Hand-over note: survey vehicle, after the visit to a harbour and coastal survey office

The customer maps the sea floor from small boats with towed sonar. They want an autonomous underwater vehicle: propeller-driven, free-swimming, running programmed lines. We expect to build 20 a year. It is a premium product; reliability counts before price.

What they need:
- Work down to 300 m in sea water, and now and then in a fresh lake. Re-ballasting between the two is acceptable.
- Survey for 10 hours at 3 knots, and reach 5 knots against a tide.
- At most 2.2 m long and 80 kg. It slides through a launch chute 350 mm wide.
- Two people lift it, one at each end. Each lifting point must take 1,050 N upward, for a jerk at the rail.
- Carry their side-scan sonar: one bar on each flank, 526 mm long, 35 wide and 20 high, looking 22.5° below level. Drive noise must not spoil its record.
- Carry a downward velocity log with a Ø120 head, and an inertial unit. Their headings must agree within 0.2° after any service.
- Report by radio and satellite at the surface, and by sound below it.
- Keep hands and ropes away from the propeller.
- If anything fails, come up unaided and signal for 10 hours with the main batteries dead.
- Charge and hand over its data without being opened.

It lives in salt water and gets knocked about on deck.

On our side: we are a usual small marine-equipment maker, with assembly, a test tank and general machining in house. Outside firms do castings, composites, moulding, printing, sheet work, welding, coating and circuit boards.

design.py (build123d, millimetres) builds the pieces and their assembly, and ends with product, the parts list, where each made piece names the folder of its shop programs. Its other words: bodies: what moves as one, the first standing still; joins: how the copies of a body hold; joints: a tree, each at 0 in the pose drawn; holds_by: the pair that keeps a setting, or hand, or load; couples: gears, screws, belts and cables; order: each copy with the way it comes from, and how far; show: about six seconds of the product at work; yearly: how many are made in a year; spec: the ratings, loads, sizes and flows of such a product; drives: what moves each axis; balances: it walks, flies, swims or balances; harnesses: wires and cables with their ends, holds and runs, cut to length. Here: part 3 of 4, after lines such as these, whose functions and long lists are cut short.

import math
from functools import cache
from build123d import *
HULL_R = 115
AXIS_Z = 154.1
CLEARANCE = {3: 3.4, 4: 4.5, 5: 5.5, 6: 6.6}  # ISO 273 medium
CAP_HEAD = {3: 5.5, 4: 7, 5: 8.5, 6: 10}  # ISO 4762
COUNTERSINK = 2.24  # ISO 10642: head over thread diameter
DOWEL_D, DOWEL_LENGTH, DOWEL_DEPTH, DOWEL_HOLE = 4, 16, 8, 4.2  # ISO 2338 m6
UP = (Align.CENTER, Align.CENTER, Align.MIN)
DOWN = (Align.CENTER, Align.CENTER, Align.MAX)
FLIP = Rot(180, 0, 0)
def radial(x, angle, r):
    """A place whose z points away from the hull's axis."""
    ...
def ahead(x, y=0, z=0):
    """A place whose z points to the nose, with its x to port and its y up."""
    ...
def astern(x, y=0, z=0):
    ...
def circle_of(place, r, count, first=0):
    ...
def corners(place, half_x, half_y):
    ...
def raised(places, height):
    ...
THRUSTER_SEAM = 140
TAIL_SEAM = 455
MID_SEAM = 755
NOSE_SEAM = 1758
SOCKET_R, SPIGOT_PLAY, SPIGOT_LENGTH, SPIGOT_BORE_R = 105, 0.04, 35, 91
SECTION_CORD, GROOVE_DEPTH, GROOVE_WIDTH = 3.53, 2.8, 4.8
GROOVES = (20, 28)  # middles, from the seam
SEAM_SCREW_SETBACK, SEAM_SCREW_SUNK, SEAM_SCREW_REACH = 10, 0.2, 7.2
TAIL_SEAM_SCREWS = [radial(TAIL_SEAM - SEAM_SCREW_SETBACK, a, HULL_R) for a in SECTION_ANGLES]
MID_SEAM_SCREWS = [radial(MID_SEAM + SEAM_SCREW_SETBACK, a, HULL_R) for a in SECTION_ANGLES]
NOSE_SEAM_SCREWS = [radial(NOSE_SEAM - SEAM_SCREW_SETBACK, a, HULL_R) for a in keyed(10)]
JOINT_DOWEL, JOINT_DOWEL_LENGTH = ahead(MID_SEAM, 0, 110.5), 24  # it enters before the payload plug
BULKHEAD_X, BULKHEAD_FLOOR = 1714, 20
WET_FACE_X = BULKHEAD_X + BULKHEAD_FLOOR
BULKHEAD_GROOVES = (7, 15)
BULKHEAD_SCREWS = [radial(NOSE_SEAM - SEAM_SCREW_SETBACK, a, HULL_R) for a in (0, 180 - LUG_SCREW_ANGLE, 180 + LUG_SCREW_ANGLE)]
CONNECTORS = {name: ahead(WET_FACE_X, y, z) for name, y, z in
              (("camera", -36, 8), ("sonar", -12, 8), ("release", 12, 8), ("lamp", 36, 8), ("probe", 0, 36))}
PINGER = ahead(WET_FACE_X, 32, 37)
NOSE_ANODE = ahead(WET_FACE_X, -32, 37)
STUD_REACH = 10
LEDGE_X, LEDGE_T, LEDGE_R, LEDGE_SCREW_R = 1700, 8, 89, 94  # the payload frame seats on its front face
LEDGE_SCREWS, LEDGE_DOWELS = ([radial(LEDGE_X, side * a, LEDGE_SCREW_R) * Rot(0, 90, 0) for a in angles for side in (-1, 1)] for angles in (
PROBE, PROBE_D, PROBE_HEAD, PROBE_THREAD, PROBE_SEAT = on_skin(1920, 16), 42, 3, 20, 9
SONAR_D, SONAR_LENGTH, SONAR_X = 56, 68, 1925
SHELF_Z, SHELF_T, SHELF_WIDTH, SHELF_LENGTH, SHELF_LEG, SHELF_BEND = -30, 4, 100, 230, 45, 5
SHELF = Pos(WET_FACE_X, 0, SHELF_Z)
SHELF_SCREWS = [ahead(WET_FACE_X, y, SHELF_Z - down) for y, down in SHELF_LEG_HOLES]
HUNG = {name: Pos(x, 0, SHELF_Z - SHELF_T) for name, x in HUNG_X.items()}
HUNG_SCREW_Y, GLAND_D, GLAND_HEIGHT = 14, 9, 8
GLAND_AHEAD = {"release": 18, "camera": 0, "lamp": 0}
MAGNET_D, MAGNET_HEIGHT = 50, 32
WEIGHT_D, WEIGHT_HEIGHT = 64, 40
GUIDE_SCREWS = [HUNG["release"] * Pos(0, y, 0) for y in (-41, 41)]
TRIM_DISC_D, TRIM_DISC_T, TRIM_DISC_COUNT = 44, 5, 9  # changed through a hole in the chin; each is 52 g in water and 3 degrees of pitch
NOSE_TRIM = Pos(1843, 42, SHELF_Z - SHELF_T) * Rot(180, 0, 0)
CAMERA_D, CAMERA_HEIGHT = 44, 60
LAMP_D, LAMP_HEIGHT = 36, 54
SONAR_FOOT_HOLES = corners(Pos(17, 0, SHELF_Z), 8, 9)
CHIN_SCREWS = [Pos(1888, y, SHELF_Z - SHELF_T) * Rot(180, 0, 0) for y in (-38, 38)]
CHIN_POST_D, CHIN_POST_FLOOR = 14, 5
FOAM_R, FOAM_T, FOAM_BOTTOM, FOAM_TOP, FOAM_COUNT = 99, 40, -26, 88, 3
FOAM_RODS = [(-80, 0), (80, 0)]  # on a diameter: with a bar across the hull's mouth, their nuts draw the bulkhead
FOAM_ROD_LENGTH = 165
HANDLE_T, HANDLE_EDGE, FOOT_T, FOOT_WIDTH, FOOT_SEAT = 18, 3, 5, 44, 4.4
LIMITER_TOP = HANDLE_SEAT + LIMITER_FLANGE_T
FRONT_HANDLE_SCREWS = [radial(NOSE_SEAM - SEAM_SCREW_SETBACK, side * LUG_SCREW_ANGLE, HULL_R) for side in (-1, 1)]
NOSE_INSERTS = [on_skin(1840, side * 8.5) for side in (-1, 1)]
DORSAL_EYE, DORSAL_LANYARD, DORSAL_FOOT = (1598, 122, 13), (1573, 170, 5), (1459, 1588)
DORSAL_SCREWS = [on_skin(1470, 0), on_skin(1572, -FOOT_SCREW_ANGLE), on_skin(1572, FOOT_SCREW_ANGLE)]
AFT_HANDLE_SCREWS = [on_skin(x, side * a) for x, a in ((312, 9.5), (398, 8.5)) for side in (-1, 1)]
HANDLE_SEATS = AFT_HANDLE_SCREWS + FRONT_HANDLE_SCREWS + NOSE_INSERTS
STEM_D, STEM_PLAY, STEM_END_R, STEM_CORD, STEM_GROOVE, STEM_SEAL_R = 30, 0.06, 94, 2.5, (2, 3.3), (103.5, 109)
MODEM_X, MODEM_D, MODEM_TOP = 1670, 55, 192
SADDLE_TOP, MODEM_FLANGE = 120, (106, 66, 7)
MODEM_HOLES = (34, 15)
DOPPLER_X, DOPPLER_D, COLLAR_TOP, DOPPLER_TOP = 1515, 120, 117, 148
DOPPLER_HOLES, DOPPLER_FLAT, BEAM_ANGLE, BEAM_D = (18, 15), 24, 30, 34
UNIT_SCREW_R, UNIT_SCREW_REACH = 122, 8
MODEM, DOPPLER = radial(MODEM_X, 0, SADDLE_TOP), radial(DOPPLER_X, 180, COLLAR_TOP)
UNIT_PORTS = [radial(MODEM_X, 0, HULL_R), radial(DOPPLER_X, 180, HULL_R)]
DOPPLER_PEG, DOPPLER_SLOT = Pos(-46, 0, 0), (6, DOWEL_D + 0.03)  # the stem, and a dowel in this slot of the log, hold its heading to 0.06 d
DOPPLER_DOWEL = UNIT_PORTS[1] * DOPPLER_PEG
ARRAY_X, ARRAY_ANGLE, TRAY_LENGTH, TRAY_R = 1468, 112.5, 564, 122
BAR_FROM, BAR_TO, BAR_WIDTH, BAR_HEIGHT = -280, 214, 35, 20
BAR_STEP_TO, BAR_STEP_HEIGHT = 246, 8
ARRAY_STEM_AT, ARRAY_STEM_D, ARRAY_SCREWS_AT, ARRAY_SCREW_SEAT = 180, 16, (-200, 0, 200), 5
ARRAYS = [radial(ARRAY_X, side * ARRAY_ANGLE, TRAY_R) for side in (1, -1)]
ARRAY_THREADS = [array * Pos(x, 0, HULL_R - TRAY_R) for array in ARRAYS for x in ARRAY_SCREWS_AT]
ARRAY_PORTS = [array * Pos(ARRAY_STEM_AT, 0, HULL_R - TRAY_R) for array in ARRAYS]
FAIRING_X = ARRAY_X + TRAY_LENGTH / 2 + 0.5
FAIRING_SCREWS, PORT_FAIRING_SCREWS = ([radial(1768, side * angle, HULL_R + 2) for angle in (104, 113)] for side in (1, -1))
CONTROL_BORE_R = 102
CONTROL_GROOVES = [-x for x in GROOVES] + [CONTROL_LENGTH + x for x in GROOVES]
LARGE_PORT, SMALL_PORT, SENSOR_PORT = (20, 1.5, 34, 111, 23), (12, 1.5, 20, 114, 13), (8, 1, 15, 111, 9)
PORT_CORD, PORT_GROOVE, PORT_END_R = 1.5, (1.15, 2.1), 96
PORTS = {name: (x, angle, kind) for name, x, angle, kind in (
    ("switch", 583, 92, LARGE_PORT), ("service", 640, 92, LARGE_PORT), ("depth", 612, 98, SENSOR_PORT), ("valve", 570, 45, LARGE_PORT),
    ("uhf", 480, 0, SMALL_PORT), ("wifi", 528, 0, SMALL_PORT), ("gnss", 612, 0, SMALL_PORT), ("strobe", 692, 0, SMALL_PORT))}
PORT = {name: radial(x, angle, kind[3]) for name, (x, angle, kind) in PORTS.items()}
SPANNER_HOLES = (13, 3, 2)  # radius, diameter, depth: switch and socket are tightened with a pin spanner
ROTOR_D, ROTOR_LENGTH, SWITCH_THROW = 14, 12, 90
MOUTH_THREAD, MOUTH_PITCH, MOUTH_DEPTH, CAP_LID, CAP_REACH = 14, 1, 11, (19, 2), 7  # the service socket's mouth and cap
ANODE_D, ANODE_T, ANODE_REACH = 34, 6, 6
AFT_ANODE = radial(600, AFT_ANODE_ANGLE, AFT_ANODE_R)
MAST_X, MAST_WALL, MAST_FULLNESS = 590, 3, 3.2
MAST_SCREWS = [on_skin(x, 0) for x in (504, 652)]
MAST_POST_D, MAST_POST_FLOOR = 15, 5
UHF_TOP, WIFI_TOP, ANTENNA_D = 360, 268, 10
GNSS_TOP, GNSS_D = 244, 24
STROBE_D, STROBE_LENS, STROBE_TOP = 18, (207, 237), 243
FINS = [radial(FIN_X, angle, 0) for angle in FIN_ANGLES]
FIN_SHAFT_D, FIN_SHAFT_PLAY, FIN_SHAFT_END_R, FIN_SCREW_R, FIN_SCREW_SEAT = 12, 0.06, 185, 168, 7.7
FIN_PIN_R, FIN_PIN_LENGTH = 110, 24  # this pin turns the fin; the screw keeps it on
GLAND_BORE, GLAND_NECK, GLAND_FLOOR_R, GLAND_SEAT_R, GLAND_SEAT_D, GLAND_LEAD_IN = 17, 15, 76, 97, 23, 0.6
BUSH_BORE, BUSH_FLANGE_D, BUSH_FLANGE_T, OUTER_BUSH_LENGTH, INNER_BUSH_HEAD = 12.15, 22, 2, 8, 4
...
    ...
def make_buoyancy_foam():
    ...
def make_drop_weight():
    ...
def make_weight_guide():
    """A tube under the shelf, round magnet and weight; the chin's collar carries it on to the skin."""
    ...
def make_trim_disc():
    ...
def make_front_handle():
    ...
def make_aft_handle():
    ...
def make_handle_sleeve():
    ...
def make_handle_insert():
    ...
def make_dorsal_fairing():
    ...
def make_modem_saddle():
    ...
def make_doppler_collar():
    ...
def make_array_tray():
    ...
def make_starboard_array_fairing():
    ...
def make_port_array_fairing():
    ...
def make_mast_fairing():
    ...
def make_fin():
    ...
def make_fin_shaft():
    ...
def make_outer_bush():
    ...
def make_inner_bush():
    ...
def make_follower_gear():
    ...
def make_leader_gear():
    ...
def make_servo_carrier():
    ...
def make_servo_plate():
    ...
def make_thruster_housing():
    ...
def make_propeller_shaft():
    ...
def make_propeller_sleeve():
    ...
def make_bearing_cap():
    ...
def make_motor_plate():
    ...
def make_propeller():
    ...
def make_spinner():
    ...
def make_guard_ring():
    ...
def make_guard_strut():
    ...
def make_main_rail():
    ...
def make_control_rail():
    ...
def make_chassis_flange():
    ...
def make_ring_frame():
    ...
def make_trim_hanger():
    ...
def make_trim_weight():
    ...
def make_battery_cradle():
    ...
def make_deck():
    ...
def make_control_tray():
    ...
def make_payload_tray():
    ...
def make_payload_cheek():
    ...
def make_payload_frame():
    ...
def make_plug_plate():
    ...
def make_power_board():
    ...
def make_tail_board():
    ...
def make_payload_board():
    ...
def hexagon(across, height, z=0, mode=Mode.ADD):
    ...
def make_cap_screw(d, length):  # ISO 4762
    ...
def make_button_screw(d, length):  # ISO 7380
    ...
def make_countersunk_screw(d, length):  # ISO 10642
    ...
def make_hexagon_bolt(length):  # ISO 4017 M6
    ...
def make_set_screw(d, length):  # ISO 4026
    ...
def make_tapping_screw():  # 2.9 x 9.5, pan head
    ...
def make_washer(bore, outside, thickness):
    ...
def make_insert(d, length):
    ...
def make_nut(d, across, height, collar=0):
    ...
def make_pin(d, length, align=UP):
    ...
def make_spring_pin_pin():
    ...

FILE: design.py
def make_soft_set_screw():  # M4 x 10 with a nylon tip, drawn as one solid
    with BuildPart() as screw:
        turn([(-10, 1), (-9, 1), (-9, 1.6), (-8.6, 2), (0, 2)], axis=Axis.Z)
        hexagon(2, -2.5, 0, Mode.SUBTRACT)
    return screw.part


@cache
def make_o_ring(bore, cord):
    with BuildPart() as ring:
        Torus((bore + cord) / 2, cord / 2)
    return ring.part


def make_clinch_nut(d):
    shank, body, height = CLINCH[d]
    with BuildPart() as nut:
        Cylinder(body / 2, height, align=UP)
        Cylinder(shank / 2, 0.9, align=DOWN)
        Hole(d / 2)
    return nut.part


def make_bearing_ring(seat, side):
    """The inner (side -1) or outer (side 1) ring with its half of the ball row."""
    edge = 0.5
    race = [(z * BEARING_WIDTH, r + side * 0.02) for z, r in ((0, 9.4), (0.35, 9.4), (0.65, 12.4), (1, 12.4))]
    with BuildPart() as ring:
        turn([(0, seat / 2 - side * edge), (edge, seat / 2), (BEARING_WIDTH - edge, seat / 2), (BEARING_WIDTH, seat / 2 - side * edge)], race, Axis.Z)
    return ring.part


def make_wave_washer():
    wave = (WAVE_HEIGHT - WAVE_SHEET) / 2
    turns = [math.radians(10 * k) for k in range(36)]
    rims = [Edge.make_spline([(r * math.cos(a), r * math.sin(a), wave + wave * math.cos(3 * a)) for a in turns], periodic=True) for r in (13.2, 15.8)]
    with BuildPart() as washer:
        extrude(Face.make_surface_from_curves(*rims), WAVE_SHEET, dir=(0, 0, 1))
    return washer.part


# ---- Bought drive units

def make_seal_head():
    length, r = SEAL_FACE_X - HUB_TO, SEAL_HEAD_D / 2
    outside = [(0, r), (length - 4, r), (length - 4, r - 2), (length - 1, r - 2), (length - 1, r - 3), (length, r - 3)]
    with BuildPart() as head:
        turn(outside, plain_bore(outside, SHAFT_D - SEAL_SQUEEZE), Axis.Z)
    return head.part


def make_lip_seal():
    """Its back lies on z = 0, and its lip faces the oil."""
    r, lip, width = (LIP_SEAL_D + LIP_SEAL_PRESS) / 2, SHAFT_D / 2, LIP_SEAL_WIDTH
    with BuildPart() as seal:
        turn([(0, r - 0.4), (0.7, r), (width, r)], [(0, lip + 0.5), (width - 3, lip + 0.5), (width - 1.5, lip), (width, lip + 1)], Axis.Z)
        grooves([(2, width)], lip + 2, r - 1, Axis.Z)
    return seal.part


def make_coupling():
    with BuildPart() as coupling:
        turn([(0, COUPLING_D / 2), (COUPLING_LENGTH, COUPLING_D / 2)],
             [(0, COUPLING_BORE / 2 + 0.25), (0.25, COUPLING_BORE / 2), (COUPLING_LENGTH, COUPLING_BORE / 2)])
        with Locations(*[radial(COUPLING_LENGTH / 2 + 3 * (k - 1.5), 90 * k, -COUPLING_D / 4) for k in range(4)]):
            Box(1, COUPLING_D + 1, COUPLING_D, align=UP, mode=Mode.SUBTRACT)
        with Locations(*[radial(x, 0, COUPLING_D / 2) for x in COUPLING_SCREWS_AT]):
            Hole(5 / 2, COUPLING_D / 2)
    return coupling.part


def make_motor_stator():
    r, end = MOTOR_D / 2, MOTOR_LENGTH
    with BuildPart() as stator:
        turn([(-2, MOTOR_PILOT_D / 2 - 0.02), (0, MOTOR_PILOT_D / 2 - 0.02), (0, r), (end - 2, r), (end, r - 2)],
             [(-2, 5.05), (9, 5.05), (9, 19.5), (end - 11, 19.5), (end - 11, 5.05), (end - 3, 5.05), (end - 3, 0), (end, 0)])
        with Locations(*circle_of(ahead(0), MOTOR_SCREW_R, 4)):
            Hole(4 / 2, 8.5)
    return stator.part


def make_motor_rotor():
    r, end = COUPLING_BORE / 2, MOTOR_LENGTH
    with BuildPart() as rotor:
        turn([(-MOTOR_SHAFT, r - 0.5), (0.5 - MOTOR_SHAFT, r), (9.2, r), (9.2, 19), (end - 11.2, 19), (end - 11.2, r), (end - 4, r)])
        with Locations((-MOTOR_SHAFT, 0, r - FLAT_DEPTH)):
            Box(36, 2 * r, r, align=UP, mode=Mode.SUBTRACT)
    return rotor.part


def make_servo_case():
    with BuildPart() as case:
        with Locations((SERVO_MIDDLE, 0, SERVO_UP)):
            Box(*SERVO_CASE, align=DOWN)
        fillet(case.edges().filter_by(Axis.Z), 1)
        with BuildSketch():
            with Locations((SERVO_MIDDLE, 0)):
                RectangleRounded(SERVO_EARS[0], SERVO_CASE[1], 1.6)
            holes(corners(Pos(SERVO_MIDDLE, 0), *SERVO_HOLES), 3.6)
        extrude(amount=SERVO_EARS[1])
        with Locations((0, 0, SERVO_UP)):
            Cylinder(6.5, 1.6, align=UP)
            Hole(SPLINE_D / 2 + 0.05, 5)
        with Locations(SERVO_LEAD):
            Cylinder(SERVO_GROMMET[0] / 2, SERVO_GROMMET[1], align=DOWN)
    return case.part


def make_servo_output():
    with BuildPart() as output:
        with BuildSketch(Plane.XY.offset(SPLINE_TOP)):
            Polygon(*spline_points(), align=None)
        extrude(amount=GEAR_R - SERVO_R - SPLINE_TOP)
        turn([(SERVO_UP - 5, SPLINE_D / 2), (GEAR_R - SERVO_R, SPLINE_D / 2)], axis=Axis.Z)
        with Locations((0, 0, SPLINE_TOP)):
            Hole(3 / 2, 7)
    return output.part


# ---- Bought sensors and fittings

def stem(d, seat_r):
    """A plug through the hull with two O-ring grooves, under a unit that seats at this radius."""
    depth, width = STEM_GROOVE
    r, end = (d - STEM_PLAY) / 2, STEM_END_R - seat_r
    turn([(end, r - 1), (end + 2, r), (0, r)], axis=Axis.Z)
    grooves([(at - seat_r - width / 2, at - seat_r + width / 2) for at in STEM_SEAL_R], d / 2 - depth, d / 2, Axis.Z)


def screw_wells(places):
    with Locations(*places):
        Cylinder(CAP_HEAD[5] / 2 + 0.5, 40, align=UP, mode=Mode.SUBTRACT)
        Hole(CLEARANCE[5] / 2 + 0.15, 8)


def make_modem():
    length, width, thickness = MODEM_FLANGE
    with BuildPart() as modem:
        Cylinder(MODEM_D / 2, MODEM_TOP - SADDLE_TOP, align=UP)
        fillet(modem.edges().sort_by(Axis.Z)[-1], 9)
        with BuildSketch():
            Ellipse(length / 2, width / 2)
        extrude(amount=thickness)
        stem(STEM_D, SADDLE_TOP)
        screw_wells(corners(Pos(0, 0, UNIT_SCREW_R - SADDLE_TOP), *MODEM_HOLES))
    return modem.part


BEAMS = [edge * Rot(0, BEAM_ANGLE, 0) for edge in circle_of(Pos(0, 0, DOPPLER_TOP - COLLAR_TOP), DOPPLER_FLAT, 4)]
BEAM_FACES = [beam * Pos(BEAM_D / 2 + 3, 0, 0) for beam in BEAMS]


def make_doppler_log():
    with BuildPart() as head:
        Cylinder(DOPPLER_D / 2, DOPPLER_TOP - COLLAR_TOP, align=UP)
        for beam in BEAMS:
            split(bisect_by=Plane(beam), keep=Keep.BOTTOM)
        with Locations(*BEAM_FACES):
            Hole(BEAM_D / 2, 2)
        with BuildSketch(DOPPLER_PEG):
            SlotOverall(*DOPPLER_SLOT)
        extrude(amount=DOWEL_DEPTH, mode=Mode.SUBTRACT)
        stem(STEM_D, COLLAR_TOP)
        screw_wells(corners(Pos(0, 0, UNIT_SCREW_R - COLLAR_TOP), *DOPPLER_HOLES))
    return head.part


def make_disc(d, thickness):
    """A transducer's face or a port's glass, let into its unit."""
    with BuildPart() as disc:
        Cylinder(d / 2, thickness, align=DOWN)
    return disc.part


def make_sonar_array():
    with BuildPart() as array:
        with BuildSketch(Plane.XZ):
            Polygon((BAR_FROM, 0), (BAR_STEP_TO, 0), (BAR_STEP_TO - 2, BAR_STEP_HEIGHT), (BAR_TO + 3, BAR_STEP_HEIGHT),
                    (BAR_TO - 3, BAR_HEIGHT), (BAR_FROM + 6, BAR_HEIGHT), align=None)
        extrude(amount=BAR_WIDTH / 2, both=True)
        fillet(array.edges().group_by(Axis.Z)[-1], 3)
        screw_wells([Pos(x, 0, ARRAY_SCREW_SEAT) for x in ARRAY_SCREWS_AT])
        add(Pos(ARRAY_STEM_AT, 0, 0) * array_stem())
    return array.part


def array_stem():
    with BuildPart() as plug:
        stem(ARRAY_STEM_D, TRAY_R)
    return plug.part


def port_thread(kind, length=None):
    """The thread under a fitting's head, and the groove for its face seal."""
    thread, _, _, seat, ring = kind
    Cylinder(thread / 2, length or seat - PORT_END_R, align=DOWN)
    grooves([(0, PORT_GROOVE[0])], ring / 2, ring / 2 + PORT_GROOVE[1], Axis.Z)


def make_flush_fitting(kind, key):
    height = HULL_R - kind[3]
    with BuildPart() as fitting:
        Cylinder(kind[2] / 2, height, align=UP)
        chamfer(fitting.edges().sort_by(Axis.Z)[-1], 1)
        hexagon(key, -2.5, height, Mode.SUBTRACT)
        port_thread(kind)
    return fitting.part


FITTING_TOP = Pos(0, 0, HULL_R - LARGE_PORT[3])


def make_bored_fitting(*bores):
    """The body of the key switch or the service socket, with bores of (diameter, depth)."""
    circle, spanner_d, spanner_depth = SPANNER_HOLES
    with BuildPart() as body:
        Cylinder(LARGE_PORT[2] / 2, FITTING_TOP.position.Z, align=UP)
        chamfer(body.edges().sort_by(Axis.Z)[-1], 1)
        port_thread(LARGE_PORT)
        with Locations(FITTING_TOP):
            for d, depth in bores:
                Hole(d / 2, depth)
            with PolarLocations(circle, 2):
                Hole(spanner_d / 2, spanner_depth)
    return body.part


def make_switch_rotor():
    with BuildPart() as rotor:
        Cylinder(ROTOR_D / 2 - 0.03, ROTOR_LENGTH, align=DOWN)
        Box(9, 2.5, 8, align=DOWN, mode=Mode.SUBTRACT)  # the key's slot lies along the hull when the vehicle is on
    return rotor.part


def make_service_socket():
    with BuildPart() as socket:
        add(make_bored_fitting((CAP_LID[0] + 0.5, CAP_LID[1]), (MOUTH_THREAD, MOUTH_DEPTH)))
        with Locations(*circle_of(FITTING_TOP * Pos(0, 0, -MOUTH_DEPTH), 4, 7)[1:]):  # six contacts; the gap keys the plug
            Hole(1, 6)
    return socket.part


def make_socket_cap():
    d, height = CAP_LID
    with BuildPart() as cap:
        Cylinder(d / 2, height, align=UP)
        Cylinder(MOUTH_THREAD / 2, CAP_REACH, align=DOWN)
        hexagon(4, -3, height, Mode.SUBTRACT)
    return cap.part


def make_mast_unit(top, d, head_from):
    """An antenna or lamp on a stalk with a sealed foot; its head of diameter d runs from head_from to top."""
    _, _, foot, seat, _ = SMALL_PORT
    with BuildPart() as unit:
        with Locations((0, 0, top - seat)):
            Cylinder(d / 2, top - head_from, align=DOWN)
        fillet(unit.edges().sort_by(Axis.Z)[-1], 3)
        Cylinder(ANTENNA_D / 2, head_from - seat, align=UP)
        Cylinder(foot / 2, 4, align=UP)
        hexagon(15, 10)
        port_thread(SMALL_PORT)
    return unit.part


def make_strobe():
    with BuildPart() as strobe:
        add(make_mast_unit(STROBE_TOP, STROBE_D, STROBE_LENS[0] - 40))
        grooves([[z - SMALL_PORT[3] for z in STROBE_LENS]], ANTENNA_D / 4, STROBE_D, Axis.Z)
    return strobe.part


CONNECTOR_HEIGHT, CONNECTOR_THREAD = 14, BULKHEAD_FLOOR + 2


def make_bulkhead_connector():
    with BuildPart() as connector:
        Cylinder(SMALL_PORT[2] / 2, 3, align=UP)
        hexagon(15, 8)
        Cylinder(6, CONNECTOR_HEIGHT, align=UP)
        port_thread(SMALL_PORT, CONNECTOR_THREAD)
    return connector.part


def make_hung_unit(name, d, height, glass=0):
    with BuildPart() as unit:
        Cylinder(d / 2, height, align=DOWN)
        chamfer(unit.edges().filter_by(GeomType.CIRCLE), 1)
        with Locations((GLAND_AHEAD[name], 0)):
            Cylinder(GLAND_D / 2, GLAND_HEIGHT, align=UP)
        with Locations((0, -HUNG_SCREW_Y), (0, HUNG_SCREW_Y)):
            Hole(3 / 2, 8)
        if glass:
            with Locations((0, 0, -height)):
                Hole(d / 2 - 5, glass)
    return unit.part


def make_obstacle_sonar():
    with BuildPart() as sonar:
        turn([(0, SONAR_D / 2), (SONAR_LENGTH, SONAR_D / 2), (SONAR_LENGTH + 1, SONAR_D / 2 - 6)])
        with Locations((2, 0, SHELF_Z)):
            Box(30, 28, 12, align=(Align.MIN, Align.CENTER, Align.MIN))
        with Locations(*SONAR_FOOT_HOLES):
            Hole(4 / 2, 8)
    return sonar.part


PROBE_LENGTH = 22


def make_water_probe():
    with BuildPart() as probe:
        Cylinder(PROBE_D / 2, PROBE_HEAD, align=UP)
        chamfer(probe.edges().sort_by(Axis.Z)[-1], 1.5)
        Cylinder(PROBE_THREAD / 2, PROBE_LENGTH, align=DOWN)
        with Locations((0, 0, PROBE_HEAD)):
            Hole(6, 10)  # the measuring cell
    return probe.part


def make_pinger():
    with BuildPart() as pinger:
        turn([(-STUD_REACH, 3), (0, 3), (0, 12), (86, 12), (90, 8, 4)], axis=Axis.Z)
    return pinger.part


def make_anode():
    with BuildPart() as anode:
        Cone(ANODE_D / 2, ANODE_D / 2 - 3, ANODE_T, align=UP)
        with Locations((0, 0, ANODE_T)):
            CounterSinkHole(CLEARANCE[5] / 2, 5 * COUNTERSINK / 2, ANODE_T + 1, 90)
    return anode.part


# ---- Bought electronics

def socket_boss(kind, mouth):
    with Locations(mouth):
        Box(*SOCKET_SIZE[kind], SOCKET_HEIGHT + 3, align=DOWN)


def make_case(name):
    length, width, height = CASES[name]
    with BuildPart() as case:
        Box(length, width, height, align=UP)
        fillet(case.edges().filter_by(Axis.X).group_by(Axis.Z)[-1], 3)
        if width > 50:
            with Locations((0, 0, height)):
                with GridLocations(0, 6, 1, int(width / 6) - 2):
                    Box(length, 3, 4, mode=Mode.SUBTRACT)  # cooling ribs
        Box(length + 2 * CASE_EAR, width, CASE_EAR_T, align=UP)
        with Locations(*case_holes(name)):
            Hole(CLEARANCE[4] / 2 + 0.1)
        for kind, mouth in SOCKETS[name].values():
            socket_boss(kind, mouth)
    return case.part


def make_battery():
    with BuildPart() as battery:
        Box(*BATTERY, align=UP)
        fillet(battery.edges().filter_by(Axis.X), 5)
        socket_boss("XT60", BATTERY_SOCKET)
        with Locations(*corners(Pos(), *BATTERY_HOLES)):
            Hole(5 / 2, 12)
    return battery.part


INERTIAL_SOCKET = ahead(46, 0, 52)


def make_inertial_unit():
    side, base = INERTIAL_BASE
    with BuildPart() as unit:
        Cylinder(42, 72, align=UP)
        fillet(unit.edges().sort_by(Axis.Z)[-1], 6)
        with BuildSketch():
            RectangleRounded(side, side, 8)
            holes(corners(Pos(), *INERTIAL_HOLES), CLEARANCE[4] + 0.3)
        extrude(amount=base)
        with Locations(*INERTIAL_PEGS):
            Cylinder(DOWEL_D / 2 - 0.01, 5, align=DOWN)
        socket_boss("Micro-Fit 2x3", INERTIAL_SOCKET)
    return unit.part


def dock_half(front):
    """A flange that floats on two bushes, which are drawn as one with it."""
    Box(*DOCK_FLANGE, align=UP)
    Box(*DOCK_NOSE[:2], DOCK_BACK, align=DOWN)
    Box(*front, DOCK_FLANGE[2] + DOCK_NOSE[2], align=UP)
    with Locations(*DOCK_EARS):
        Hole(CLEARANCE[3] / 2)


def make_payload_plug():
    with BuildPart() as plug:
        dock_half(DOCK_NOSE[:2])
        chamfer(plug.edges().group_by(Axis.Z)[-1], 1)
    return plug.part


def make_payload_socket():
    with BuildPart() as socket:
        dock_half(DOCK_SHROUD)
        with Locations((0, 0, DOCK_FLANGE[2])):
            Box(*[side + 0.4 for side in DOCK_NOSE], align=UP, mode=Mode.SUBTRACT)
        chamfer(socket.faces().sort_by(Axis.Z)[-1].inner_wires()[0].edges(), 2)
    return socket.part


def make_leak_probe():
    with BuildPart() as probe:
        Box(*LEAK_PROBE, align=UP)
    return probe.part


# ---- Assembly

CENTRELINE = Pos(0, 0, AXIS_Z)


def copies(piece, places):
    return [CENTRELINE * place * piece for place in places]


def face_seals(places):
    return raised(places, PORT_GROOVE[0] / 2)


def stem_seals(ports):
    return [port * Pos(0, 0, r - HULL_R) for port in ports for r in STEM_SEAL_R]


if __name__ == "__main__":
    seal_r = GLAND_FLOOR_R + INNER_BUSH_HEAD + FIN_SEAL_ROOM / 2
    fin_seals = [fin * Pos(0, 0, seal_r + k * (FIN_SEAL_ROOM + PTFE_RING[2])) for k in (0, 1) for fin in FINS]
    fin_shafts = [fin * Plane((0, 0, GEAR_R), x_dir=(0, 0, 1), z_dir=(1, 0, 0)).location for fin in FINS]
    fin_screws = [fin * Pos(0, 0, FIN_SCREW_R) * radial(0, 90, FIN_SCREW_SEAT) for fin in FINS]
    gear_screws = [fin * ahead(GEAR_BORE / 2 - FLAT_DEPTH + 8, 0, GEAR_R + SET_SCREW_AT) for fin in FINS]
    stop_pins = [fin * Pos(-STOP_PIN_AT, 0, GEAR_R + GEAR_FACE) for fin in FINS]
    servo_screws = [place for servo in SERVOS for place in corners(servo * Pos(SERVO_MIDDLE, 0, SERVO_EARS[1]), *SERVO_HOLES)]
    coupling_screws = [radial(COUPLING_X + x, 0, COUPLING_BORE / 2 - FLAT_DEPTH + 10) for x in COUPLING_SCREWS_AT]
    bearings = [ahead(BEARING_X[0]), astern(BEARING_X[1] + BEARING_WIDTH)]
    struts = [screw * Rot(90, 0, 0) * Pos(0, 0, -STRUT_T / 2) for screw in STRUT_SCREWS]
    section_seals = [ahead(TAIL_SEAM + x) for x in CONTROL_GROOVES] + [ahead(BULKHEAD_X + x) for x in BULKHEAD_GROOVES]
    main_rails = [Pos(MAIN_RAIL_FROM, y, -RAIL / 2) for y in (-MAIN_RAIL_Y, MAIN_RAIL_Y)]
    control_rails = [Pos(FLANGE_X, y, CONTROL_TRAY_Z - RAIL / 2) * Rot(0, 0, 180) for y in (-CONTROL_RAIL_Y, CONTROL_RAIL_Y)]
    tray_screws = [place for tray, top, pattern in (
        (CRADLES[0], DECK_TOP, DECK_HOLES), (CRADLES[1], DECK_TOP, DECK_HOLES),
        (CONTROL_TRAY, PLATE_T, CONTROL_TRAY_HOLES)) for place in corners(tray * Pos(0, 0, top), *pattern)]
    battery_screws = [place for cradle in CRADLES for place in corners(cradle * Pos(0, 0, CRADLE_FLOOR - CRADLE_T) * FLIP, *BATTERY_HOLES)]
    case_screws = [place for name in CASES for place in case_holes(name, CASE_AT[name] * Pos(0, 0, CASE_EAR_T))]
    clinch_nuts = [place * FLIP for name in ("computer", "radio", "recorder") for place in case_holes(name, CASE_AT[name] * Pos(0, 0, -PLATE_T))]
    trim_ends = [astern(HANGER_X - TRIM_T * TRIM_COUNT) * hole for hole in TRIM_HOLES]
    docks = raised(DOCK_PLATES, DOCK_PLATE_T)
    board_posts = board_holes(TAIL_BOARD, TAIL_BOARD_AT) + board_holes(POWER_BOARD, POWER_BOARD_AT) + board_holes(PAYLOAD_BOARD, PAYLOAD_BOARD_AT)
    unit_screws = corners(radial(MODEM_X, 0, UNIT_SCREW_R), *MODEM_HOLES) + corners(radial(DOPPLER_X, 180, UNIT_SCREW_R), *DOPPLER_HOLES)
    hung_screws = [unit * Pos(0, y, SHELF_T) for unit in HUNG.values() for y in (-HUNG_SCREW_Y, HUNG_SCREW_Y)]
    sonar_screws = [Pos(SONAR_X, 0, -SHELF_T) * hole * FLIP for hole in SONAR_FOOT_HOLES]
    foam_ends = [ahead(NOSE_SEAM + FOAM_COUNT * FOAM_T, *rod) for rod in FOAM_RODS]
    small_ports = [PORT[name] for name in ("uhf", "wifi", "gnss", "strobe")] + list(CONNECTORS.values())

    assembly = Compound(children=[
        CENTRELINE * Pos(TAIL_SEAM, 0, 0) * make_control_hull(),  # Control hull-1
        CENTRELINE * Pos(MID_SEAM, 0, 0) * make_main_hull(),  # Main hull-1
        CENTRELINE * Pos(TAIL_SEAM, 0, 0) * make_tail_cone(),  # Tail cone-1
        CENTRELINE * Pos(BULKHEAD_X, 0, 0) * make_bulkhead(),  # Bulkhead-1
        *copies(make_o_ring(2 * (SOCKET_R - GROOVE_DEPTH), SECTION_CORD), section_seals),  # Section O-ring
        *copies(make_countersunk_screw(5, 16), raised(TAIL_SEAM_SCREWS + MID_SEAM_SCREWS, -SEAM_SCREW_SUNK)),  # Section screw
        *copies(make_countersunk_screw(5, 16), raised(NOSE_SEAM_SCREWS, -SEAM_SCREW_SUNK)),  # Nose screw
        *copies(make_countersunk_screw(5, 16), raised(BULKHEAD_SCREWS, -SEAM_SCREW_SUNK)),  # Bulkhead screw
        CENTRELINE * JOINT_DOWEL * Pos(0, 0, -DOWEL_DEPTH) * make_pin(DOWEL_D, JOINT_DOWEL_LENGTH),  # Joint dowel-1
        *copies(make_anode(), [AFT_ANODE, NOSE_ANODE]),  # Anode
        *copies(make_countersunk_screw(5, 12), raised([AFT_ANODE, NOSE_ANODE], ANODE_T)),  # Anode screw

        CENTRELINE * Pos(NOSE_SEAM, 0, 0) * make_nose_shell(),  # Nose shell-1
        CENTRELINE * Pos(NOSE_SEAM, 0, 0) * make_chin_cover(),  # Chin cover-1
        *copies(make_cap_screw(4, 10), raised(CHIN_SCREWS, CHIN_POST_FLOOR)),  # Chin screw
        CENTRELINE * SHELF * make_nose_shelf(),  # Nose shelf-1

        *copies(make_button_screw(5, 12), raised(SHELF_SCREWS, SHELF_T)),  # Shelf screw
        CENTRELINE * Pos(SONAR_X, 0, 0) * make_obstacle_sonar(),  # Obstacle sonar-1
        *copies(make_cap_screw(4, 10), sonar_screws),  # Sonar screw
        CENTRELINE * HUNG["camera"] * make_hung_unit("camera", CAMERA_D, CAMERA_HEIGHT, 4),  # Camera-1
        CENTRELINE * HUNG["camera"] * Pos(0, 0, -CAMERA_HEIGHT) * FLIP * make_disc(CAMERA_D - 10, 4),  # Camera window-1
        CENTRELINE * HUNG["lamp"] * make_hung_unit("lamp", LAMP_D, LAMP_HEIGHT, 4),  # Lamp-1
        CENTRELINE * HUNG["lamp"] * Pos(0, 0, -LAMP_HEIGHT) * FLIP * make_disc(LAMP_D - 10, 4),  # Lamp window-1
        CENTRELINE * HUNG["release"] * make_hung_unit("release", MAGNET_D, MAGNET_HEIGHT),  # Release magnet-1
        *copies(make_cap_screw(3, 10), hung_screws),  # Sensor screw
        CENTRELINE * HUNG["release"] * make_weight_guide(),  # Weight guide-1
        *copies(make_insert(4, 8), GUIDE_SCREWS),  # Guide insert
        *copies(make_cap_screw(4, 12), raised(GUIDE_SCREWS, SHELF_T)),  # Guide screw
        CENTRELINE * HUNG["release"] * Pos(0, 0, -MAGNET_HEIGHT - WEIGHT_HEIGHT) * make_drop_weight(),  # Drop weight-1
        CENTRELINE * NOSE_TRIM * Pos(0, 0, -SHELF_T) * FLIP * make_clinch_nut(6),  # Shelf nut-1
        *copies(make_trim_disc(), [NOSE_TRIM * Pos(0, 0, TRIM_DISC_T * k) for k in range(TRIM_DISC_COUNT)]),  # Trim disc
        CENTRELINE * NOSE_TRIM * Pos(0, 0, TRIM_DISC_T * TRIM_DISC_COUNT) * make_hexagon_bolt(60),  # Disc bolt-1
        CENTRELINE * PROBE * Pos(0, 0, -PROBE_HEAD) * make_water_probe(),  # Water probe-1
        CENTRELINE * PROBE * Pos(0, 0, -PROBE_SEAT) * FLIP * make_nut(PROBE_THREAD, 26, 5),  # Probe nut-1
        CENTRELINE * PINGER * make_pinger(),  # Pinger-1
        *copies(make_bulkhead_connector(), CONNECTORS.values()),  # Bulkhead connector
        *copies(make_buoyancy_foam(), [ahead(NOSE_SEAM + k * FOAM_T) for k in range(FOAM_COUNT)]),  # Buoyancy foam
        *copies(make_pin(6, FOAM_ROD_LENGTH, DOWN), [ahead(WET_FACE_X - STUD_REACH + FOAM_ROD_LENGTH, *rod) for rod in FOAM_RODS]),  # Foam rod
        *copies(make_washer(6.4, 18, 1.6), foam_ends),  # Foam washer
        *copies(make_nut(6, 10, 5.2, 1.8), raised(foam_ends, 1.6)),  # Foam nut

        CENTRELINE * Pos(NOSE_SEAM, 0, 0) * make_front_handle(),  # Front handle-1
        CENTRELINE * Pos(TAIL_SEAM, 0, 0) * make_aft_handle(),  # Aft handle-1
        CENTRELINE * Pos(DORSAL_EYE[0], 0, 0) * make_dorsal_fairing(),  # Dorsal fairing-1
        *copies(make_handle_insert(), NOSE_INSERTS),  # Handle insert
        *copies(make_handle_sleeve(), HANDLE_SEATS),  # Handle sleeve
        *copies(make_button_screw(5, 25), raised(FRONT_HANDLE_SCREWS + NOSE_INSERTS, LIMITER_TOP)),  # Handle screw
        *copies(make_button_screw(5, 16), raised(AFT_HANDLE_SCREWS, LIMITER_TOP)),  # Aft handle screw
        *copies(make_button_screw(5, 12), raised(DORSAL_SCREWS, FOOT_SEAT)),  # Fairing screw
        CENTRELINE * MODEM * make_modem_saddle(),  # Modem saddle-1
        CENTRELINE * MODEM * make_modem(),  # Acoustic modem-1
        CENTRELINE * DOPPLER * make_doppler_collar(),  # Doppler collar-1
        CENTRELINE * DOPPLER * make_doppler_log(),  # Doppler log-1
        CENTRELINE * DOPPLER_DOWEL * Pos(0, 0, -DOWEL_DEPTH) * make_pin(DOWEL_D, DOWEL_LENGTH),  # Doppler dowel-1
        *copies(make_disc(BEAM_D, 2), [DOPPLER * face for face in BEAM_FACES]),  # Doppler face
        *copies(make_o_ring(26, STEM_CORD), stem_seals(UNIT_PORTS)),  # Stem O-ring
        *copies(make_cap_screw(5, 16), unit_screws),  # Transducer screw
        *copies(make_array_tray(), [ARRAYS[0], ARRAYS[1] * Rot(0, 0, 180)]),  # Array tray
        *copies(make_sonar_array(), ARRAYS),  # Sonar array
        *copies(make_o_ring(12, STEM_CORD), stem_seals(ARRAY_PORTS)),  # Array O-ring
        *copies(make_cap_screw(5, 20), raised(ARRAY_THREADS, TRAY_R - HULL_R + ARRAY_SCREW_SEAT)),  # Array screw
        CENTRELINE * radial(FAIRING_X, ARRAY_ANGLE, 0) * make_starboard_array_fairing(),  # Starboard array fairing-1
        CENTRELINE * radial(FAIRING_X, -ARRAY_ANGLE, 0) * make_port_array_fairing(),  # Port array fairing-1
        *copies(make_tapping_screw(), FAIRING_SCREWS + PORT_FAIRING_SCREWS),  # Array fairing screw

        CENTRELINE * Pos(MAST_X, 0, 0) * make_mast_fairing(),  # Mast fairing-1
        *copies(make_button_screw(5, 12), raised(MAST_SCREWS, MAST_POST_FLOOR)),  # Mast screw
        CENTRELINE * PORT["uhf"] * make_mast_unit(UHF_TOP, ANTENNA_D, UHF_TOP - 20),  # UHF antenna-1
        CENTRELINE * PORT["wifi"] * make_mast_unit(WIFI_TOP, ANTENNA_D, WIFI_TOP - 20),  # WiFi antenna-1
        CENTRELINE * PORT["gnss"] * make_mast_unit(GNSS_TOP, GNSS_D, GNSS_TOP - 45),  # Satellite antenna-1
        CENTRELINE * PORT["strobe"] * make_strobe(),  # Strobe-1
        CENTRELINE * radial(PORTS["strobe"][0], 0, STROBE_LENS[0]) * make_washer(ANTENNA_D / 2, STROBE_D, STROBE_LENS[1] - STROBE_LENS[0]),  # Strobe lens-1
        CENTRELINE * PORT["switch"] * make_bored_fitting((ROTOR_D, ROTOR_LENGTH + 0.1)),  # Main switch-1
        CENTRELINE * PORT["switch"] * FITTING_TOP * make_switch_rotor(),  # Switch rotor-1
        CENTRELINE * PORT["service"] * make_service_socket(),  # Service socket-1
        CENTRELINE * PORT["service"] * FITTING_TOP * Pos(0, 0, -CAP_LID[1]) * make_socket_cap(),  # Socket cap-1
        CENTRELINE * PORT["valve"] * make_flush_fitting(LARGE_PORT, 6),  # Relief valve-1
        CENTRELINE * PORT["depth"] * make_flush_fitting(SENSOR_PORT, 5),  # Depth sensor-1
        *copies(make_o_ring(LARGE_PORT[4], PORT_CORD), face_seals([PORT["switch"], PORT["service"], PORT["valve"]])),  # Large port O-ring
        *copies(make_o_ring(SMALL_PORT[4], PORT_CORD), face_seals(small_ports)),  # Small port O-ring
        *copies(make_o_ring(SENSOR_PORT[4], PORT_CORD), face_seals([PORT["depth"]])),  # Sensor O-ring

        *copies(make_fin(), raised(FINS, COLLAR_R + COLLAR_T)),  # Fin
        *copies(make_countersunk_screw(FIN_SCREW, 12), fin_screws),  # Fin screw
        *copies(make_fin_shaft(), fin_shafts),  # Fin shaft
        *copies(make_pin(DOWEL_D, FIN_PIN_LENGTH), [fin * ahead(-FIN_PIN_LENGTH / 2, 0, FIN_PIN_R) for fin in FINS]),  # Fin pin
        *copies(make_outer_bush(), raised(FINS, GLAND_SEAT_R)),  # Outer bush
        *copies(make_inner_bush(), raised(FINS, GLAND_FLOOR_R)),  # Inner bush
        *copies(make_o_ring(11.5, FIN_CORD), fin_seals),  # Shaft O-ring
        *copies(make_washer(*PTFE_RING), raised(FINS, seal_r + FIN_SEAL_ROOM / 2)),  # Back-up ring
        *copies(make_washer(*PTFE_RING), raised(FINS, GEAR_R + HUB_TOP)),  # Thrust washer
        *copies(make_follower_gear(), raised(FINS, GEAR_R)),  # Follower gear
        *copies(make_set_screw(5, 8), gear_screws),  # Gear set screw
        *copies(make_spring_pin_pin(), stop_pins),  # Stop pin
        *copies(make_leader_gear(), raised(SERVO_OUTPUTS, GEAR_R - SERVO_R)),  # Leader gear
        *copies(make_washer(3.2, 7, 0.5), raised(SERVOS, GEAR_R - SERVO_R + LEADER_WEB)),  # Leader washer
        *copies(make_button_screw(3, 6), raised(SERVOS, GEAR_R - SERVO_R + LEADER_WEB + 0.5)),  # Leader screw
        *copies(make_servo_case(), SERVOS),  # Servo
        *copies(make_servo_output(), SERVO_OUTPUTS),  # Servo output
        *copies(make_button_screw(3, 8), servo_screws),  # Servo screw
        CENTRELINE * Pos(SERVO_PLATE_X, 0, 0) * make_servo_carrier(),  # Servo carrier-1
        *copies(make_countersunk_screw(4, 16), raised(CARRIER_SCREWS, SERVO_PLATE_T - SEAM_SCREW_SUNK)),  # Carrier screw
        CENTRELINE * SERVO_PLATE * make_servo_plate(),  # Servo plate-1
        *copies(make_pin(DOWEL_D, DOWEL_LENGTH), raised(CORE_DOWELS, -DOWEL_DEPTH)),  # Core dowel
        *copies(make_cap_screw(4, 12), raised(SERVO_PLATE_SCREWS, SERVO_PLATE_T)),  # Core screw

        CENTRELINE * Pos(THRUSTER_SEAM, 0, 0) * make_thruster_housing(),  # Thruster housing-1
        *copies(make_o_ring(2 * (THRUSTER_SOCKET_R - GROOVE_DEPTH), SECTION_CORD), [ahead(THRUSTER_SEAM + x) for x in GROOVES]),  # Thruster O-ring
        *copies(make_button_screw(5, 12), THRUSTER_SCREWS),  # Thruster screw
        CENTRELINE * Pos(SHAFT_TIP_X, 0, 0) * make_propeller_shaft(),  # Propeller shaft-1
        *copies(make_bearing_ring(SHAFT_D, -1), bearings),  # Bearing inner ring
        *copies(make_bearing_ring(BEARING_D, 1), bearings),  # Bearing outer ring
        *copies(make_wave_washer(), [ahead(WAVE_SEAT_X + k * WAVE_SHEET) for k in range(WAVE_COUNT)]),  # Wave washer
        CENTRELINE * ahead(BELL_FLOOR_X) * make_bearing_cap(),  # Bearing cap-1
        *copies(make_cap_screw(4, 10), raised(CAP_SCREWS, CAP_T)),  # Cap screw
        CENTRELINE * ahead(SEAL_FACE_X) * make_washer(SHAFT_D + 1, SEAL_D + SEAL_SQUEEZE, SEAL_SEAT_X - SEAL_FACE_X),  # Face seal seat-1
        CENTRELINE * ahead(HUB_TO) * make_seal_head(),  # Face seal head-1
        CENTRELINE * astern(NECK_X) * make_lip_seal(),  # Lip seal-1
        CENTRELINE * OIL_PLUG * make_button_screw(5, OIL_PLUG_REACH),  # Oil plug-1
        CENTRELINE * Pos(HUB_TO, 0, 0) * make_propeller_sleeve(),  # Propeller sleeve-1
        CENTRELINE * Pos(COUPLING_X, 0, 0) * make_coupling(),  # Coupling-1
        *copies(make_set_screw(5, 10), coupling_screws),  # Coupling set screw
        CENTRELINE * ahead(BELL_END_X) * make_motor_plate(),  # Motor plate-1
        *copies(make_cap_screw(4, 12), raised(MOTOR_PLATE_SCREWS, MOTOR_PLATE_T)),  # Plate screw
        CENTRELINE * Pos(MOTOR_X, 0, 0) * make_motor_stator(),  # Motor stator-1
        CENTRELINE * Pos(MOTOR_X, 0, 0) * make_motor_rotor(),  # Motor rotor-1
        *copies(make_cap_screw(4, 16), circle_of(astern(BELL_END_X - MOTOR_PLATE_PILOT), MOTOR_SCREW_R, 4)),  # Motor screw
        CENTRELINE * Pos(PROPELLER_X, 0, 0) * make_propeller(),  # Propeller-1
        CENTRELINE * Pos(DRIVE_PIN_X, 0, -DRIVE_PIN_LENGTH / 2) * make_pin(DRIVE_PIN_D, DRIVE_PIN_LENGTH),  # Drive pin-1
        CENTRELINE * astern(NUT_SEAT_X) * make_washer(8.4, 16, 1.6),  # Shaft washer-1
        CENTRELINE * astern(NUT_SEAT_X - 1.6) * make_nut(SHAFT_THREAD, 13, 6.8, 2.4),  # Shaft locknut-1
        CENTRELINE * make_spinner(),  # Spinner-1
        CENTRELINE * radial(SPINNER_SCREW_X, 0, SHAFT_THREAD / 2 + 10) * make_soft_set_screw(),  # Spinner set screw-1
        CENTRELINE * Pos(GUARD_X, 0, 0) * make_guard_ring(),  # Guard ring-1
        *copies(make_guard_strut(), struts),  # Guard strut
        *copies(make_cap_screw(4, 12), raised(STRUT_SCREWS, STRUT_TOE)),  # Guard screw

        CENTRELINE * ahead(FLANGE_X) * make_chassis_flange(),  # Chassis flange-1
        *copies(make_cap_screw(5, 16), raised(FLANGE_SCREWS, FRAME_T)),  # Flange screw
        *copies(make_main_rail(), main_rails),  # Main rail
        *copies(make_control_rail(), control_rails),  # Control rail
        *copies(make_cap_screw(5, 16), [bar * astern(-FRAME_T) for bar in main_rails + control_rails]),  # Rail screw
        *copies(make_ring_frame(), [ahead(x) for x in FRAME_X]),  # Ring frame
        *copies(make_cap_screw(4, 20), FRAME_SCREWS),  # Frame screw
        CENTRELINE * ahead(HANGER_X) * make_trim_hanger(),  # Trim hanger-1
        *copies(make_cap_screw(4, 12), raised(HANGER_SCREWS, PLATE_T)),  # Hanger screw
        *copies(make_hexagon_bolt(TRIM_STUD_LENGTH), [ahead(HANGER_X + FRAME_T) * hole for hole in TRIM_HOLES]),  # Trim screw
        *copies(make_trim_weight(), [astern(HANGER_X - TRIM_T * k) for k in range(TRIM_COUNT)]),  # Trim weight
        *copies(make_nut(6, 10, 5.2, 1.8), trim_ends),  # Trim nut
        *copies(make_battery_cradle(), CRADLES),  # Battery cradle
        *copies(make_battery(), raised(CRADLES, CRADLE_FLOOR)),  # Battery
        *copies(make_button_screw(5, 12), battery_screws),  # Cradle screw
        *copies(make_deck(), raised(CRADLES, CRADLE_T)),  # Deck
        CENTRELINE * PAYLOAD_TRAY * make_payload_tray(),  # Payload tray-1
        *copies(make_payload_cheek(), CHEEKS),  # Payload cheek
        CENTRELINE * ahead(LEDGE_X) * make_payload_frame(),  # Payload frame-1
        *copies(make_cap_screw(4, 16), raised(CHEEK_SCREWS + CHEEK_ENDS + TRAY_ENDS + LEDGE_SCREWS, FRAME_T)),  # Payload screw
        *copies(make_pin(DOWEL_D, DOWEL_LENGTH), raised(LEDGE_DOWELS, -DOWEL_DEPTH)),  # Payload dowel
        *copies(make_plug_plate(), DOCK_PLATES),  # Plug plate
        *copies(make_cap_screw(4, 12), [dock * foot for dock in docks for foot in DOCK_FEET]),  # Plug plate screw
        CENTRELINE * docks[0] * make_payload_plug(),  # Payload plug-1
        CENTRELINE * docks[1] * make_payload_socket(),  # Payload socket-1
        *copies(make_button_screw(3, 8), raised([dock * ear for dock in docks for ear in DOCK_EARS], DOCK_FLANGE[2])),  # Plug screw
        CENTRELINE * CONTROL_TRAY * make_control_tray(),  # Control tray-1
        *copies(make_cap_screw(4, 12), tray_screws),  # Tray screw
        CENTRELINE * TAIL_BOARD_AT * make_tail_board(),  # Tail board-1
        CENTRELINE * POWER_BOARD_AT * make_power_board(),  # Power board-1
        CENTRELINE * PAYLOAD_BOARD_AT * make_payload_board(),  # Payload board-1
        *copies(make_washer(3, STANDOFF_D, STANDOFF), raised(board_posts, -STANDOFF)),  # Standoff
        *copies(make_button_screw(3, 6), raised(board_posts, BOARD_T)),  # Board screw
        CENTRELINE * CASE_AT["computer"] * make_case("computer"),  # Computer-1
        CENTRELINE * CASE_AT["radio"] * make_case("radio"),  # Radio-1
        CENTRELINE * CASE_AT["recorder"] * make_case("recorder"),  # Recorder-1
        CENTRELINE * CASE_AT["transceiver"] * make_case("transceiver"),  # Sonar transceiver-1
        CENTRELINE * CASE_AT["driver"] * make_case("driver"),  # Motor driver-1
        CENTRELINE * CASE_AT["reserve"] * make_case("reserve"),  # Emergency battery-1
        *copies(make_button_screw(4, 8), case_screws),  # Case screw
        *copies(make_clinch_nut(4), clinch_nuts),  # Clinch nut
        CENTRELINE * INERTIAL * make_inertial_unit(),  # Inertial unit-1
        *copies(make_cap_screw(4, 12), corners(INERTIAL * Pos(0, 0, INERTIAL_BASE[1]), *INERTIAL_HOLES)),  # Inertial screw
        *copies(make_leak_probe(), LEAK_PROBES),  # Leak probe
    ])


# ---- Wiring
# Rails   48 V: two battery modules, each behind a 15 A fuse and an ideal diode, through the main switch, which the key switch closes.
#         They are charged in place at 4 A from the service socket, through a 5 A fuse and diodes of their own that leave its pins dead.
#         48 V drive, 470 W or 11.2 A on flat packs, 15 A fuse: through the cut-out that the watchdog opens on a leak, excess depth, low charge
#         or timeout. The driver holds its input to 12 A, so that peak torque is for starting, and it coasts in place of braking into the rail.
#         48 V tail, 2.4 A at most, 4 A fuse: behind the same cut-out. 7.4 V: a 3.5 A converter and a fuse for each servo, which takes 1 A at rated
#         torque and 3 A at peak. 24 V vehicle, 0.8 A, and 24 V payload, 3 A: step-down converters on the power board. 5 V logic: a regulator on each board.
#         After an abort the watchdog opens the cut-out and stops both converters. That leaves itself, the strobe and the radio's position beacon,
#         2.7 W at the packs, so that their last 62 Wh give 23 hours.
#         12 V emergency: a primary battery behind a 1 A fuse, the key switch's second pole and a diode. It gives nothing while either pack lives,
#         and then carries the same three for 15 hours; the watchdog reports its voltage and the hours drawn from it.
#         6.5 V beacon and 6.5 V release, 0.5 A each: from the packs or the emergency battery. The magnet holds its weight without current,
#         and lets go when the watchdog or the payload board closes the return of its coil.
# Drives  Motor: phases and Hall sensors to the motor driver, which the tail loom feeds and the tail board commands.
#         Servos: supply and pulses from the tail board; their encoders are inside them.
# Inputs  The RS-485 bus joins only the three boards and the computer, and stays in the dry hull.
#         Depth sensor, on a serial line of its own, and five leak probes, on three lines: the watchdog on the power board.
#         Inertial unit, modem, obstacle sonar and water probe: a fused outlet and a serial line each on the payload board. Doppler log: to the inertial unit.
#         Camera, side-scan transceiver, recorder and service socket: Ethernet. Antennas: coax to the radio, USB to the computer.
# Joints  All that passes from the chassis to the main hull goes through the payload plug. The tail loom has slack, and plugs behind the tail joint.

FORE, AFT, ABOVE, BELOW = (1, 0, 0), (-1, 0, 0), (0, 0, 1), (0, 0, -1)
FOUR = (1, 2, 3, 4)
CASE_NAMES = {"computer": "Computer-1", "radio": "Radio-1", "recorder": "Recorder-1", "transceiver": "Sonar transceiver-1",
              "driver": "Motor driver-1", "reserve": "Emergency battery-1"}
CARRIERS = {"Control tray-1": CONTROL_TRAY * Pos(0, 0, PLATE_T), "Payload tray-1": PAYLOAD_TRAY * Pos(0, 0, FRAME_T),
            **{f"Deck-{k}": Pos(cradle.position.X, 0, DECK_TOP) for k, cradle in enumerate(CRADLES, 1)}}
ETHERNET = [("TX_P", "AWG26 PTFE orange"), ("TX_N", "AWG26 PTFE white"), ("RX_P", "AWG26 PTFE green"), ("RX_N", "AWG26 PTFE yellow")]


def spot(place):
    return [round(v, 3) for v in (CENTRELINE * place).position]


def by(x, y, z):
    return spot(Pos(x, y, z))


def outward(place):
    return [round(v, 6) for v in place.z_axis.direction]


def end(copy, place, kind="lead", **more):
    return {"on": copy, "by": kind, "at": spot(place), "out": outward(place), "row": [round(v, 6) for v in place.x_axis.direction], **more}


def on_case(case, socket):
    kind, mouth = SOCKETS[case][socket]
    return end(CASE_NAMES[case], CASE_AT[case] * mouth, kind, keyed="label and length")


def on_board(board, ref, **more):
    return {"board": f"{board} board-1", "ref": ref, "keyed": "label and length", **more}


def port_lead(copy, port, aside=0):
    x, angle, _ = PORTS[port]
    return end(copy, radial(x, angle, PORT_END_R) * FLIP * Pos(0, aside, 0))


def dry_lead(connector, aside=0):
    return end(f"Bulkhead connector-{list(CONNECTORS).index(connector) + 1}", CONNECTORS[connector] * Pos(0, aside, -CONNECTOR_THREAD) * FLIP)


def tie(tray, x, y, bundle):
    return {"tie": tray, "at": spot(CARRIERS[tray] * Pos(x, y, bundle / 2 + 0.3)), "along": list(FORE)}


def tape(copy, x, y, z, along=FORE):
    return {"by": "tape", "on": copy, "at": by(x, y, z), "along": list(along)}


def wall_tape(hull, x, angle, r, bundle):
    return tape(f"{hull} hull-1", *radial(x, angle, r - bundle / 2 - 0.3).position)


def serial(port):
    return [(f"{port}_A", "AWG26 PTFE white"), (f"{port}_B", "AWG26 PTFE blue")]


def probe_pair(place):
    return [(f"{place}_PROBE", "AWG26 PTFE yellow"), ("GND", "AWG26 PTFE black")]


def probe_lead(k):
    return end(f"Leak probe-{k}", LEAK_PROBES[k - 1] * ahead(LEAK_PROBE[0] / 2, 0, LEAK_PROBE[2] / 2))


def screened_pairs(pairs, d, start, finish, cores):
    """A cable of twisted pairs in a screen; a core is (net, pin, pin, colour)."""
    return {"kind": f"{pairs}x2x0.14 screened twisted pair cable", "d": d, "from": start, "to": finish,
            "cores": [[net, str(a), str(b), colour, 0.2] for net, a, b, colour in cores]}


def supply(net, size, amps, back="GND"):
    return [(net, f"{size} red", amps), (back, f"{size} black", amps)]


def straight(start, finish, cores, start_pins=None, finish_pins=None):
    """Wires from one end to another, pin for pin unless the pins are given; a core is (net, wire[, amps])."""
    pins = range(1, len(cores) + 1)
    return [[net, f"{start}.{a}", f"{finish}.{b}", *wire] for (net, *wire), a, b in zip(cores, start_pins or pins, finish_pins or pins)]


def lead(name, after, start, finish, way, cores, cover="twisted", holds=None):
    """A harness with two ends; way is what lies between them, and cores are single wires or one ready-made cable."""
    harness = {"name": name, "after": after, "ends": {"a": start, "b": finish}, "holds": holds or {}}
    if isinstance(cores, dict):
        return {**harness, "runs": [["a", *way, "b"]], "cables": [{**cores, "from": "a", "to": "b"}]}
    return {**harness, "runs": [{"via": ["a", *way, "b"], "cover": cover}], "wires": straight("a", "b", cores)}


COAX, PATCH_CABLE = {"kind": "coax RG316", "d": 2.5}, {"kind": "Cat6 slim patch cable", "d": 3.8}
MOTOR_END = MOTOR_X + MOTOR_LENGTH
CORE_DONE, CHASSIS_DONE, CHASSIS_IN, HULL_DONE, WET_DONE = "Board screw-4", "Case screw-20", "Flange screw-6", "Section screw-16", "Sensor screw-6"
FITTINGS_DONE, TRANSDUCERS_DONE, PAYLOAD_DONE, PAYLOAD_IN = "Anode screw-1", "Array screw-6", "Board screw-14", "Payload screw-12"

TAIL_HARNESSES = [
    *[lead(f"Servo lead {k}", CORE_DONE, end(f"Servo-{k}", servo * SERVO_LEAD), on_board("Tail", f"J{k + 1}"),
           [125, by(402, y, -12), by(432, y, -11)], [*supply(f"+7V4_{k}", "AWG22", 1)[::-1], (f"SERVO{k}", "AWG22 white")], "bonded")
      for k, servo, y in zip(FOUR, SERVOS, (-13, -22, 22, 13))],
    lead("Motor phases", "Core screw-4", end("Motor stator-1", ahead(MOTOR_END, 0, -4)), on_case("driver", "phases"),
         [138, by(352, 0, -4), by(402, 7, -22), "t", 64, by(452, 9, -26)],
         [(phase, f"AWG16 silicone {colour}", 10) for phase, colour in (("U", "yellow"), ("V", "green"), ("W", "blue"))],
         holds={"t": tape("Motor driver-1", 423, 9, -30.7)}),
    lead("Motor Hall sensors", "Core screw-4", end("Motor stator-1", ahead(MOTOR_END, 0, 6)), on_case("driver", "hall"),
         [143, by(352, 0, 6), by(404, -6, -23), "t", 46, by(443, -9, -30)],
         [*supply("HALL_5V", "AWG26 PTFE", 0.02), *[(f"HALL_{k}", f"AWG26 PTFE {colour}") for k, colour in enumerate(("yellow", "green", "blue"), 1)]],
         holds={"t": tape("Motor driver-1", 423, -8, -32.5)}),
    lead("Driver command", CORE_DONE, on_board("Tail", "J6"), on_case("driver", "command"), [105, by(450, -34, -28)],
         [("GND", "AWG26 PTFE black"), ("COMMAND", "AWG26 PTFE white"), ("TACHO", "AWG26 PTFE yellow")]),
    lead("Tail leak probe", CORE_DONE, probe_lead(1), on_board("Tail", "J7"),
         [80, by(403, 44, -74), "t", 125, by(398, 78, -16), by(409, 78, -2), by(436, 68, 10)], probe_pair("TAIL"),
         holds={"t": tape("Servo plate-1", SERVO_PLATE_X - 1.2, 66, -42, ABOVE)}),
]

TAIL_LOOM = {
    "name": "Tail loom", "after": CHASSIS_DONE,
    "ends": {"drive": on_board("Power", "J3"), "feed": on_board("Power", "J4"), "driver": on_case("driver", "supply"), "tail": on_board("Tail", "J1")},
    "holds": {"deck": tie("Deck-1", DECK_TIE_X[0], DECK_TIE_Y, 5.2),
              **{f"t{k}": tie("Control tray-1", x, CONTROL_TIE_Y, 7.2) for k, x in enumerate(CONTROL_TIE_X)}},
    "runs": [["drive", 150, by(836, 46, 46), by(794, 48, 10), "t2"], ["feed", 150, by(866, 30, 70), by(880, 56, 36), "deck", 84, "t2"],
             {"via": ["t2", 102, "t1", 137, "t0"], "cover": "braid"},
             ["t0", 260, by(470, 66, -30), by(490, 52, -62), by(520, 20, -64), by(506, -16, -72), "driver"],  # slack to draw the tail 130 back
             {"via": ["t0", 280, by(476, 70, -4), by(502, 82, 26), by(542, 62, 48), by(514, 36, 62), "tail"], "cover": "braid"}],
    "wires": straight("drive", "driver", supply("DRIVE", "AWG16 silicone", 11.2)[::-1])
    + straight("feed", "tail", supply("+48V_TAIL>+48V", "AWG22 PTFE", 0.8), (1, 4), (1, 4)),
    "cables": [screened_pairs(2, 4, "feed", "tail", [("BUS_A", 2, 2, "white"), ("BUS_B", 3, 3, "brown"), ("TAIL_PROBE", 5, 5, "green"), ("GND", 6, 6, "screen")])],
}


def fitting_lead(name, start, ref, wall, y, lengths, cores):
    """A fitting's potted lead is taped to the wall of the empty hull, at (station, angle), and gets its plug outside the hull's mouth.
    The plug passes the flange's window as the chassis goes home."""
    holds = {"wall": wall_tape("Control", *wall, CONTROL_BORE_R, 2.6),
             "window": {**tape("Chassis flange-1", FLANGE_X + FRAME_T / 2, y, WINDOW_TOP - 1.6), "after": CHASSIS_IN}}
    return lead(name, FITTINGS_DONE, start, on_board("Power", ref, after=CHASSIS_IN, fitted_in_place=True),
                [lengths[0], "wall", lengths[1], "window", lengths[2]], cores, holds=holds)


FITTINGS_LEADS = [
    fitting_lead("Strobe lead", port_lead("Strobe-1", "strobe"), "J11", (728, 20), -14, (62, 100, 85), supply("+6V5_BEACON", "AWG24 PTFE", 0.2)),
    fitting_lead("Key switch lead", port_lead("Main switch-1", "switch"), "J10", (696, 66), -24, (145, 135, 78),
                 [*supply("KEY", "AWG24 PTFE", 0.01), ("RESERVE_FUSED", "AWG24 PTFE yellow", 0.4), ("RESERVE_ON", "AWG24 PTFE orange", 0.4)]),
    fitting_lead("Charge lead", port_lead("Service socket-1", "service", 3), "J6", (710, 92), -33, (85, 135, 78), supply("CHARGE", "AWG20 PTFE", 4)),
    fitting_lead("Depth sensor lead", port_lead("Depth sensor-1", "depth"), "J8", (710, 104), -42, (115, 140, 88), supply("+5V", "AWG26 PTFE", 0.01) + serial("DEPTH")),
    fitting_lead("Middle leak probe", probe_lead(3), "J9", (726, 120), -50, (125, 145, 98), probe_pair("MIDDLE")),
    lead("Service network", FITTINGS_DONE, port_lead("Service socket-1", "service", -3), on_case("computer", "service"),
         [105, by(660, -82, 6), "t", 150, by(756, -76, 22), by(780, -50, 24), by(782, -24, 0)], ETHERNET,
         holds={"t": wall_tape("Control", 724, 80, CONTROL_BORE_R, 2.2)}),
    # The antennas' plugs are screwed on through the tail joint, 90 inside its mouth
    *[lead(f"{antenna} coax", FITTINGS_DONE, port_lead(f"{antenna} antenna-1", port), {**on_case("radio", port), "after": CHASSIS_IN}, way, COAX, holds=holds)
      for antenna, port, way, holds in (("UHF", "uhf", [130], {}), ("WiFi", "wifi", [150, by(486, 0, 24)], {}),
                                        ("Satellite", "gnss", [105, by(592, -16, 70), "t", 150, by(484, -30, 30)], {"t": wall_tape("Control", 540, 32, CONTROL_BORE_R, 2.5)}))],
]


def dock_end(copy, plate):
    return end(copy, plate * Pos(0, 0, DOCK_PLATE_T - DOCK_BACK) * FLIP, "Micro-Fit 2x8", drawn=copy, fitted_in_place=True)


def network(name):
    return [(f"{name}_{net}", wire) for net, wire in ETHERNET]
